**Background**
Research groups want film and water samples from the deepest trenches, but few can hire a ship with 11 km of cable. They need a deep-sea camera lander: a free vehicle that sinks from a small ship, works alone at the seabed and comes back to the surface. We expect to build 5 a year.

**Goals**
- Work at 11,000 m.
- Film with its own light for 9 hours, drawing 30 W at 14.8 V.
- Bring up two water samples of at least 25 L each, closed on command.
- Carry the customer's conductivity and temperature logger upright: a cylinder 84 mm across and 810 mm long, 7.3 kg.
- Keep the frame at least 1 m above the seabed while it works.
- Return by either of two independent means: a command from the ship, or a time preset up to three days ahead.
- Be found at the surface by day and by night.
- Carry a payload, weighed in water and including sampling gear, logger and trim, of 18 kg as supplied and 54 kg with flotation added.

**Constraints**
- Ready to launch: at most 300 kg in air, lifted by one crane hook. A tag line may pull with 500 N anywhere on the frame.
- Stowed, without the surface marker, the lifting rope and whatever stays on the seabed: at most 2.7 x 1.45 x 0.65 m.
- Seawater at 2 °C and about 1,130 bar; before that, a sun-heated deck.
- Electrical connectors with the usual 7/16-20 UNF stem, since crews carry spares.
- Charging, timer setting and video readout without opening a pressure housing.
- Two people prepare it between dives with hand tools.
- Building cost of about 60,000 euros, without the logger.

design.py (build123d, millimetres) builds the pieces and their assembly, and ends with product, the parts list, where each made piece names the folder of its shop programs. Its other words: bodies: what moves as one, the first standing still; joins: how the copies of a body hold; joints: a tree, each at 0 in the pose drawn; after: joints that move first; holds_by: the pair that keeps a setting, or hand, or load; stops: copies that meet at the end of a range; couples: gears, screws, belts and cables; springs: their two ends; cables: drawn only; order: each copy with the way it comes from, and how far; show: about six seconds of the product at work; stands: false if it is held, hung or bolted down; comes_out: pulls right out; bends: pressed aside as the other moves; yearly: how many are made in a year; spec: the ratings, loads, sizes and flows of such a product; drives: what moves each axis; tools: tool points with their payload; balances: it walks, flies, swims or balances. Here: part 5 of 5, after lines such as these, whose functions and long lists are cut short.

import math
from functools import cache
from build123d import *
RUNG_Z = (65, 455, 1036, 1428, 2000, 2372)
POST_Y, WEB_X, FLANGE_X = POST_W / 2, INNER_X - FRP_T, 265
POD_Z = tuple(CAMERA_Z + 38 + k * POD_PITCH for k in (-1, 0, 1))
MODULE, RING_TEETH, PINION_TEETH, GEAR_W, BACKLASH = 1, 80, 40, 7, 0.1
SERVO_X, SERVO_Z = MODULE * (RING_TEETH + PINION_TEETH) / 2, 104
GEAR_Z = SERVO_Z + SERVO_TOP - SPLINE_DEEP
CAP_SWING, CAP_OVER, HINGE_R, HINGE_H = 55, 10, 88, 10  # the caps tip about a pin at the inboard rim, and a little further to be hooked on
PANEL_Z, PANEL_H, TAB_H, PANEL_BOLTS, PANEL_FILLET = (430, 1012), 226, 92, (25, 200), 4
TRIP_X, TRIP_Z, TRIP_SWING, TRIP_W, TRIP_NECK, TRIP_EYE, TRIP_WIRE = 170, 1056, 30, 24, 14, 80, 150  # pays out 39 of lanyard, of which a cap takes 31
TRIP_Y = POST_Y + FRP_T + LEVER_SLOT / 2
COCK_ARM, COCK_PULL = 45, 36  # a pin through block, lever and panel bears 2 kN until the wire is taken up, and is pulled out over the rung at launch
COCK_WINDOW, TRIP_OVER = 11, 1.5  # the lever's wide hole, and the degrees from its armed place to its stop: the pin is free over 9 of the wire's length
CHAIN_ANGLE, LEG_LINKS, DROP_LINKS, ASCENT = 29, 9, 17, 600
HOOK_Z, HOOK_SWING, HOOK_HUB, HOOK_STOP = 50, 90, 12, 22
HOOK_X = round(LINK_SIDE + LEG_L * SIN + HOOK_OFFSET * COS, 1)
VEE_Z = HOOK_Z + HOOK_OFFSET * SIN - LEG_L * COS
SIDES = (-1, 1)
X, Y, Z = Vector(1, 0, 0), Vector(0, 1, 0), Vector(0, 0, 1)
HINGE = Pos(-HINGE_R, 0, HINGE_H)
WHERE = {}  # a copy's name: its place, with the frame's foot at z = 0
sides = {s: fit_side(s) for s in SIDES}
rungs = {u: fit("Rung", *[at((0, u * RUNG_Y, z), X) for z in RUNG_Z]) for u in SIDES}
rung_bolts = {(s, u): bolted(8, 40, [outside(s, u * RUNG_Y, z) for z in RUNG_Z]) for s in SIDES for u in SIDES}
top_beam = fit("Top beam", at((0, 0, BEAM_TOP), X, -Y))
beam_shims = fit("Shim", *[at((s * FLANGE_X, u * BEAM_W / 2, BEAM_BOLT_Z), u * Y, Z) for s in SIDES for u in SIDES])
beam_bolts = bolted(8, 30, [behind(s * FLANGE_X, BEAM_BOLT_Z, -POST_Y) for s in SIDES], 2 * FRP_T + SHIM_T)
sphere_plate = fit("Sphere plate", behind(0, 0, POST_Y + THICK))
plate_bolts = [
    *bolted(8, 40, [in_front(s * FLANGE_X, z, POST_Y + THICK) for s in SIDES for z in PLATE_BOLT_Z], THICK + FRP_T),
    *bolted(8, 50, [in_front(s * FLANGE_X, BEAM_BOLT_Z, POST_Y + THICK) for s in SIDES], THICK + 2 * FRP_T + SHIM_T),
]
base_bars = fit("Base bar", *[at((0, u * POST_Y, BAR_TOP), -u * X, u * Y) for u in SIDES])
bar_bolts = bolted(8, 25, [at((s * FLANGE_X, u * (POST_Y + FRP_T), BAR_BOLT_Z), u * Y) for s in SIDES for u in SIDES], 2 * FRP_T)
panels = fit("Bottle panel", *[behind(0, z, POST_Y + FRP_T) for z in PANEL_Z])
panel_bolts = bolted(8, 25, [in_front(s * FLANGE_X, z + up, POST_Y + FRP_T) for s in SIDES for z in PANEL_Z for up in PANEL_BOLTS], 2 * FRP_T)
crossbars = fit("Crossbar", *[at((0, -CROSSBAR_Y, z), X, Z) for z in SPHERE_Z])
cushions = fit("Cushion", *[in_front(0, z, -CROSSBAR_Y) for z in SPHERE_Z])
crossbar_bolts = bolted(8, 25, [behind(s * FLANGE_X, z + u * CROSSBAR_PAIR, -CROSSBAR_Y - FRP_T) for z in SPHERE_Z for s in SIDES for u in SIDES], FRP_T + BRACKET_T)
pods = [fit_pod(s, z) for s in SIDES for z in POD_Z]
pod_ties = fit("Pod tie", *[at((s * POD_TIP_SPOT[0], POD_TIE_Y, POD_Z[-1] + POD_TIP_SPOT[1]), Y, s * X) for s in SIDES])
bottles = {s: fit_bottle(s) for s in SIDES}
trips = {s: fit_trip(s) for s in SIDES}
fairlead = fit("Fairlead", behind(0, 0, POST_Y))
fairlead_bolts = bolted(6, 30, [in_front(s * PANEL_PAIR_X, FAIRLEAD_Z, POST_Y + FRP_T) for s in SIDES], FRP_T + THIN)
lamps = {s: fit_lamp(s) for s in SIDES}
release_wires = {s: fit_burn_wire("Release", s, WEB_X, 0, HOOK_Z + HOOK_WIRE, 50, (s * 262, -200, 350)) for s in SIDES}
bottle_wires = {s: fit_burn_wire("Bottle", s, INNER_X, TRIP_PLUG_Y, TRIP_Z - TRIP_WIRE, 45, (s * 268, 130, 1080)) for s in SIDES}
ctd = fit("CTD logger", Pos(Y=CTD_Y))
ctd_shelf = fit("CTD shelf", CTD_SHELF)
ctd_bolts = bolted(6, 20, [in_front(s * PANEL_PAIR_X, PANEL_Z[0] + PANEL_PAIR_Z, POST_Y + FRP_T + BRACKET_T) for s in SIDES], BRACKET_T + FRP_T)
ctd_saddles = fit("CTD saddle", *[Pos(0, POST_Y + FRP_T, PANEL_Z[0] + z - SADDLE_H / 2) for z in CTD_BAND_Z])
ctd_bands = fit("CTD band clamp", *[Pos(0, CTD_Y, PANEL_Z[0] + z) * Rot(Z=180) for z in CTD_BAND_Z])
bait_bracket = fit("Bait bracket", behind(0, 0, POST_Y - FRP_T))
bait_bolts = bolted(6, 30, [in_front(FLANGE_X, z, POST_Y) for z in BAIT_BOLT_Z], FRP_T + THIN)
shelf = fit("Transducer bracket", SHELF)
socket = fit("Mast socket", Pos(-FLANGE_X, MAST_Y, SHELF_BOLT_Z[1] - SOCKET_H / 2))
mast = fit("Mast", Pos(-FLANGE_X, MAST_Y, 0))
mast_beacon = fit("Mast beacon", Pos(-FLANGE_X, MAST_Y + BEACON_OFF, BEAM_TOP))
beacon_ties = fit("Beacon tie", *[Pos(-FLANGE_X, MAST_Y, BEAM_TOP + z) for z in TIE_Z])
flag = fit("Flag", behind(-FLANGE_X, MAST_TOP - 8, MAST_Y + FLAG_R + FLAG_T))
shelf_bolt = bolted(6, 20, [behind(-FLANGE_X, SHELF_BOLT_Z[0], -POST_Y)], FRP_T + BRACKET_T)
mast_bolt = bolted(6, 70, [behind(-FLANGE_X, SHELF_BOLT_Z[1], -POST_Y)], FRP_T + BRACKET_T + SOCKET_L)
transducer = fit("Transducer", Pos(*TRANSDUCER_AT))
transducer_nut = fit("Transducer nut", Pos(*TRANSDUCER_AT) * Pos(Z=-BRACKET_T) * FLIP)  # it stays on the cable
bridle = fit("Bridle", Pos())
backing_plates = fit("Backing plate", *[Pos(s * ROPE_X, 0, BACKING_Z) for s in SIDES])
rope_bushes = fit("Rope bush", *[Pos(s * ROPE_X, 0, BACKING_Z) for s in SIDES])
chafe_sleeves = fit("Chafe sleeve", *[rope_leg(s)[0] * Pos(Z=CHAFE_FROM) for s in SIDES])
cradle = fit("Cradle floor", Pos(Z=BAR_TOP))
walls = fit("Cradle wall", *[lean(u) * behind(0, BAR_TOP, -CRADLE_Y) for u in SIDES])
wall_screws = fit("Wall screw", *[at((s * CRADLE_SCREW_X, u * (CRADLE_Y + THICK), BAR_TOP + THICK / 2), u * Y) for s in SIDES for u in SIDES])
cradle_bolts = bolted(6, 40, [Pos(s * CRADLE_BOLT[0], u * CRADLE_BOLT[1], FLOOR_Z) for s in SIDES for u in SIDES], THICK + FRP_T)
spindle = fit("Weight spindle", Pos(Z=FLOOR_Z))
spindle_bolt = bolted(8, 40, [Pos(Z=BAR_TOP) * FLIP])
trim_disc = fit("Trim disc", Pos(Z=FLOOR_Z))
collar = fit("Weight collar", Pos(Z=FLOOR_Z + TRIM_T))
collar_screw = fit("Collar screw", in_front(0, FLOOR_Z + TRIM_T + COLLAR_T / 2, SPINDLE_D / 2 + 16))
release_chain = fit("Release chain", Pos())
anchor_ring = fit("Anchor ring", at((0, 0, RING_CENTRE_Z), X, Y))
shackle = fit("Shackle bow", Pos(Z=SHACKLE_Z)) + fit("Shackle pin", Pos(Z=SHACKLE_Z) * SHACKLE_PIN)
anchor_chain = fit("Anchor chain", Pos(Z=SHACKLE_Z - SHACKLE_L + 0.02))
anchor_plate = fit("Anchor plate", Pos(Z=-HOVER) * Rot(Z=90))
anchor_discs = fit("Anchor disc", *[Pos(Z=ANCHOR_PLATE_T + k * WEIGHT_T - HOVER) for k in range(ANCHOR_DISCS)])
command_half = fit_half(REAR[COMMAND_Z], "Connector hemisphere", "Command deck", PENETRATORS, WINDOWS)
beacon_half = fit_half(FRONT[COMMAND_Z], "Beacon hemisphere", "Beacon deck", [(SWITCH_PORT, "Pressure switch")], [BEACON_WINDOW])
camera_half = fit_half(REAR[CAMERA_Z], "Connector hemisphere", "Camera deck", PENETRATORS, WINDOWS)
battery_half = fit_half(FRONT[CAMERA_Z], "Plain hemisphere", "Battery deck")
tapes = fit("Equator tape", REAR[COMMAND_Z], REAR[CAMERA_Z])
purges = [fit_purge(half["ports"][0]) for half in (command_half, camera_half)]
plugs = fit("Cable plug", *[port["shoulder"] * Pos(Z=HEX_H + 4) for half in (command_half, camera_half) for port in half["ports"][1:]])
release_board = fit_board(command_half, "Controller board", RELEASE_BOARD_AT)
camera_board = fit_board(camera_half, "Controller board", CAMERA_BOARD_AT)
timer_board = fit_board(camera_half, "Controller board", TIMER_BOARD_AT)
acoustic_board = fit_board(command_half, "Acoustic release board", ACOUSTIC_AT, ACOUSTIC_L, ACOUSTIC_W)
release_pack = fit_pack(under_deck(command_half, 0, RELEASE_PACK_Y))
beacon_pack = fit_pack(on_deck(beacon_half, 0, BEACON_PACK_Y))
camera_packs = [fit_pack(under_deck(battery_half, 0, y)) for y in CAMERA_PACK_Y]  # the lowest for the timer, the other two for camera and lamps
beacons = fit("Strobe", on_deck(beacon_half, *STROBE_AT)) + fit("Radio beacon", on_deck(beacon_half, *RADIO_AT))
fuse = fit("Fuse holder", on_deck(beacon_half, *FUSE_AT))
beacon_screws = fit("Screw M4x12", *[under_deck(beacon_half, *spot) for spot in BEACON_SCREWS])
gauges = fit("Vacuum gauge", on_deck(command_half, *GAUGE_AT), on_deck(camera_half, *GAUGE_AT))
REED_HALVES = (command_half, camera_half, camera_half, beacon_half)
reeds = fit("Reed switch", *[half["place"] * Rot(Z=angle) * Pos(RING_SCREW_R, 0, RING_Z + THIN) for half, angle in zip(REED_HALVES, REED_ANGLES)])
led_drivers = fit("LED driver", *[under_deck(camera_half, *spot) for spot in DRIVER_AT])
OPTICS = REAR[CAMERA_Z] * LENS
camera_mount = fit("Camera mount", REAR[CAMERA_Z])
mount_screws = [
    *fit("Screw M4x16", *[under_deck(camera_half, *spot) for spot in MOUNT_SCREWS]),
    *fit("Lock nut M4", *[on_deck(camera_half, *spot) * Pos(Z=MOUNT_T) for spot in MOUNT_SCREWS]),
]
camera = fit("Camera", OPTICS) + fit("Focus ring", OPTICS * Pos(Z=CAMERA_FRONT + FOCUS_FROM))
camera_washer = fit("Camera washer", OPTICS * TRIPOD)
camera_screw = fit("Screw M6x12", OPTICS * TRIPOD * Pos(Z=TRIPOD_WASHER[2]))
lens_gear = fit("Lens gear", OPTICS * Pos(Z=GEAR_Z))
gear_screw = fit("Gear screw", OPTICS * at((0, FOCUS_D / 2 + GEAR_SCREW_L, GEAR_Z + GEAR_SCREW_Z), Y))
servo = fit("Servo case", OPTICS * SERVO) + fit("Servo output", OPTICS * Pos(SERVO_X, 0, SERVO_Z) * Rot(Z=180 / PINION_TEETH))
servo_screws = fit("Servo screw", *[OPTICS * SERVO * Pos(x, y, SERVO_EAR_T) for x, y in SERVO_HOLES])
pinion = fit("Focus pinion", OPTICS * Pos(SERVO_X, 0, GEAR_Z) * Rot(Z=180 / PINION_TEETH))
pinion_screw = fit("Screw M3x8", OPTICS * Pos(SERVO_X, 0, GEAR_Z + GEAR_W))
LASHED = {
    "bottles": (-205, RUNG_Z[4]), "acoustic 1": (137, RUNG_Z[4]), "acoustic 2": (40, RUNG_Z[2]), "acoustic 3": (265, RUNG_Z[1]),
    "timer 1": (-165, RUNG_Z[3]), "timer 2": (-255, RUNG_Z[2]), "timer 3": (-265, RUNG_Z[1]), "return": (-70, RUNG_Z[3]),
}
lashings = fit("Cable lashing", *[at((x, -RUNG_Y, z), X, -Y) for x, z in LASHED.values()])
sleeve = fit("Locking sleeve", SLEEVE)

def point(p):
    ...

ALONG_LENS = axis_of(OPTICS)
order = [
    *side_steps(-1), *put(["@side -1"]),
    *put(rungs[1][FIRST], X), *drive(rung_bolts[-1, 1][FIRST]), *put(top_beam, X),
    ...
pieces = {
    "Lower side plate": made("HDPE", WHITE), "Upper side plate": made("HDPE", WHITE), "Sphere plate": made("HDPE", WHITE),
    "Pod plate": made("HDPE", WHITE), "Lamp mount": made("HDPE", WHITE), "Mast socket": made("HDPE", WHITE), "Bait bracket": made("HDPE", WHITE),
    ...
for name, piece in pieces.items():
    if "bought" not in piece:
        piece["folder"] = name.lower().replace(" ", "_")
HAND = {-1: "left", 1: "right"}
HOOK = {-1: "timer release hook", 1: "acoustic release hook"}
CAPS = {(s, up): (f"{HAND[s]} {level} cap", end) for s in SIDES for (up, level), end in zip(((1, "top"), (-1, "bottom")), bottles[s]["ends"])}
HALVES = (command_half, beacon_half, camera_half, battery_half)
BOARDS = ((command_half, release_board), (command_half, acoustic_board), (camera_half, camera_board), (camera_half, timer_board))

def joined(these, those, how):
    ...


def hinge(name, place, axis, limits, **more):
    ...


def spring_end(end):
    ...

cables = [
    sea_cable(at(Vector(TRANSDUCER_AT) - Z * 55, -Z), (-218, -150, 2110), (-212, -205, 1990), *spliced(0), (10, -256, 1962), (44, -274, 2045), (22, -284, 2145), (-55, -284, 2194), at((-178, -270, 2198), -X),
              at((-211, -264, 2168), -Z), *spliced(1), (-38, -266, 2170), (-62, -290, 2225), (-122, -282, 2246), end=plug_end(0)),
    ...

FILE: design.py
bodies = {
    "anchor": release_chain + anchor_ring + shackle + anchor_chain + anchor_discs + anchor_plate,  # the chains are taken as taut; if only one hook opens, the release chain rises on the other
    **{HOOK[s]: sides[s]["hook"] + sides[s]["thimble"] for s in SIDES},
    **{f"{HAND[s]} trip lever": trips[s]["lever"] + trips[s]["thimble"] for s in SIDES},
    **{f"{HAND[s]} cocking pin": trips[s]["cock"] for s in SIDES},
    **{name: end["cap"] + end["seal"] + end["handle"] + end["screws"] + end["eye"] for name, end in CAPS.values()},
    "focus servo": servo[1:] + pinion + pinion_screw,
    "focus ring": camera[1:] + lens_gear + gear_screw,
}
bodies["frame"] = [name for name in WHERE if not any(name in body for body in bodies.values())]

product = {
    "name": "Omega deep sea camera lander, an underwater free vehicle",
    "yearly": 5,
    "pieces": pieces,
    "bodies": bodies,
    "joins": [
        *[join for half in HALVES for join in joined(half["bed"], half["ring"] + half["glass"], "glue")],
        *joined(tapes[:1], command_half["glass"] + beacon_half["glass"], "glue"), *joined(tapes[1:], camera_half["glass"] + battery_half["glass"], "glue"),  # the tape sticks, but it is the vacuum that holds the halves shut
        *[join for half, board in BOARDS for join in joined(board["standoffs"], half["deck"], "press")],
        *joined(gauges[:1], command_half["deck"], "glue"), *joined(gauges[1:] + led_drivers, camera_half["deck"], "glue"), *joined(fuse, beacon_half["deck"], "glue"),  # by thin foam tape
        *[[reed, half["ring"][0], "glue"] for reed, half in zip(reeds, REED_HALVES)],
        *[[cushion, bar, "glue"] for cushion, bar in zip(cushions, crossbars)],
        *[[plug, port["body"][0], "press"] for plug, port in zip(plugs, command_half["ports"][1:] + camera_half["ports"][1:])],
        *[join for lamp in lamps.values() for join in joined(lamp["led"], lamp["body"], "glue") + joined(lamp["potting"], lamp["body"] + lamp["window"], "glue")],
        *[join for link in (*release_wires.values(), *bottle_wires.values()) for join in joined(link["wire"], link["ferrules"], "crimp") + joined(link["potting"], link["ferrules"] + link["plug"], "glue")],
        *[join for s in SIDES for on, lever in ((sides[s], "hook"), (trips[s], "lever")) for join in joined(on["thimble"][1:], on["thimble"][:1] + on[lever], "press")],
        *[join for bottle in bottles.values() for join in (  # gap-filling methacrylate adhesive
            *joined(bottle["saddles"] + [end["end"][0] for end in bottle["ends"]], bottle["tube"], "glue"),
            *[[end["clevis"][0], end["end"][0], "glue"] for end in bottle["ends"]],
            *joined(bottle["bands"], bottle["tube"], "clamp"), *[[band, panel, "clamp"] for band, panel in zip(bottle["bands"], 2 * panels)])],
        *joined(ctd_bands, ctd + panels[:1], "clamp"), *joined(ctd_saddles, panels[:1], "glue"),
        *[join for pack in (release_pack, beacon_pack, *camera_packs) for join in joined(pack["pads"], pack["pack"], "glue") + joined(pack["pads"][1:], pack["strap"], "glue")],  # double-sided foam tape
        *joined(backing_plates, top_beam, "glue"), *joined(flag, mast, "glue"), *joined(beacon_ties, mast + mast_beacon, "tie"),
        *[[tie, pod["spacers"][-1], "tie"] for tie, pod in zip(pod_ties, pods[len(POD_Z) - 1::len(POD_Z)])],
        *joined(chafe_sleeves, bridle, "glue"),  # the tape is wound on under tension and fuses to itself
        *[[lashing, rungs[-1][RUNG_Z.index(z)], "tie"] for lashing, (x, z) in zip(lashings, LASHED.values())],
        *joined(anchor_ring, release_chain + shackle[:1], "linked"), *joined(anchor_chain, anchor_plate, "weld"),
        *joined(anchor_chain, shackle[1:], "rests"),  # the top link hangs on the pin, shut in by the bow
        *[[disc, under, "rests"] for disc, under in zip(anchor_discs, anchor_plate + anchor_discs)],
    ],

    "joints": [
        {"name": "ascent", "type": "slide", "on": "anchor", "moves": "frame", "at": point((0, 0, VEE_Z)), "axis": [0, 0, 1], "range": [0, ASCENT],
         "after": {HOOK[s]: HOOK_SWING for s in SIDES}, "comes_out": True, "holds_by": "load"},  # the floats lift it freely to the surface, and either hook alone lets it go
        *[hinge(HOOK[s], (s * HOOK_X, 0, HOOK_Z), -s * Y, [0, HOOK_SWING], holds_by=release_wires[s]["wire"] + sides[s]["thimble"][:1]) for s in SIDES],
        *[hinge(f"{HAND[s]} trip lever", (s * TRIP_X, TRIP_Y, TRIP_Z), s * Y, [-TRIP_OVER, TRIP_SWING], holds_by=bottle_wires[s]["wire"] + trips[s]["thimble"][:1], after={f"{HAND[s]} cocking pin": COCK_PULL}) for s in SIDES],
        *[{"name": f"{HAND[s]} cocking pin", "type": "slide", "on": "frame", "moves": f"{HAND[s]} cocking pin", "at": point(WHERE[trips[s]["cock"][0]].position), "axis": [0, 1, 0], "range": [0, COCK_PULL], "comes_out": True} for s in SIDES],
        *[hinge(name, (end["mouth"] * HINGE).position, s * up * Y, [-CAP_OVER, CAP_SWING]) for (s, up), (name, end) in CAPS.items()],
        hinge("focus servo", (OPTICS * Pos(SERVO_X, 0, GEAR_Z)).position, ALONG_LENS, [-90, 90]),
        hinge("focus ring", (OPTICS * Pos(Z=GEAR_Z)).position, ALONG_LENS, [-45, 45]),
    ],
    "stops": [
        *[{"joint": HOOK[s], "at": angle, "between": [sides[s]["hook"][0], sides[s]["pins"][1]]} for s in SIDES for angle in (0, HOOK_SWING)],
        *[{"joint": f"{HAND[s]} trip lever", "at": angle, "between": trips[s]["lever"] + trips[s]["block"]} for s in SIDES for angle in (-TRIP_OVER, TRIP_SWING)],
        *[{"joint": f"{HAND[s]} cocking pin", "at": 0, "between": trips[s]["cock"][:1] + trips[s]["block"]} for s in SIDES],
        *[{"joint": name, "at": CAP_SWING, "between": end["cap"] + end["end"]} for name, end in CAPS.values()],
        *[{"joint": name, "at": -CAP_OVER, "between": end["handle"] + end["clevis"]} for name, end in CAPS.values()],
    ],
    "couples": [
        *[{"follows": name, "drive": f"{HAND[s]} trip lever", "ratio": CAP_SWING / TRIP_SWING, "cable": True} for (s, up), (name, end) in CAPS.items()],  # the caps are shut by 25 degrees, and the lanyards then go slack
        {"follows": "focus ring", "drive": "focus servo", "ratio": -PINION_TEETH / RING_TEETH, "between": lens_gear + pinion},
    ],
    "bends": [link["wire"] + [held] for s in SIDES for link, lever in ((release_wires[s], bodies[HOOK[s]]), (bottle_wires[s], bodies[f"{HAND[s]} trip lever"])) for held in lever[:2]],  # the wire parts, and is renewed for each dive
    "springs": [{"copy": bottles[s]["spring"][0], "from": [CAPS[s, -1][0], spring_end(CAPS[s, -1][1])], "to": [CAPS[s, 1][0], spring_end(CAPS[s, 1][1])]} for s in SIDES],
    "drives": [{"joint": "focus servo", "by": servo, "rated": 0.33, "peak": 1, "speed": 300}],
    "cables": cables,
    "order": order,
    "show": [
        {"move": {f"{HAND[s]} cocking pin": COCK_PULL for s in SIDES}, "seconds": 0.5},
        {"light": True, "seconds": 0.4},
        {"move": {"focus servo": 80}, "seconds": 0.8},
        {"move": {"left trip lever": TRIP_SWING}, "seconds": 0.9},
        {"move": {"right trip lever": TRIP_SWING}, "seconds": 0.9},
        {"move": {HOOK[s]: HOOK_SWING for s in SIDES}, "seconds": 1},
        {"move": {"ascent": ASCENT}, "seconds": 1.7},
    ],
    "balances": True,  # it hovers above its anchor
    "stands": False,  # out of the water it hangs by its bridle or lies down; upright on a deck it must be lashed
    "tools": [{"on": panels[0], "at": point((0, POST_Y, PANEL_Z[0] + PANEL_H / 2)), "payload_kg": 54}],
    "spec": {"grams": 260000, "depth_m": 11000, "volts": 14.8, "watts": 30, "run_hours": 9},
}
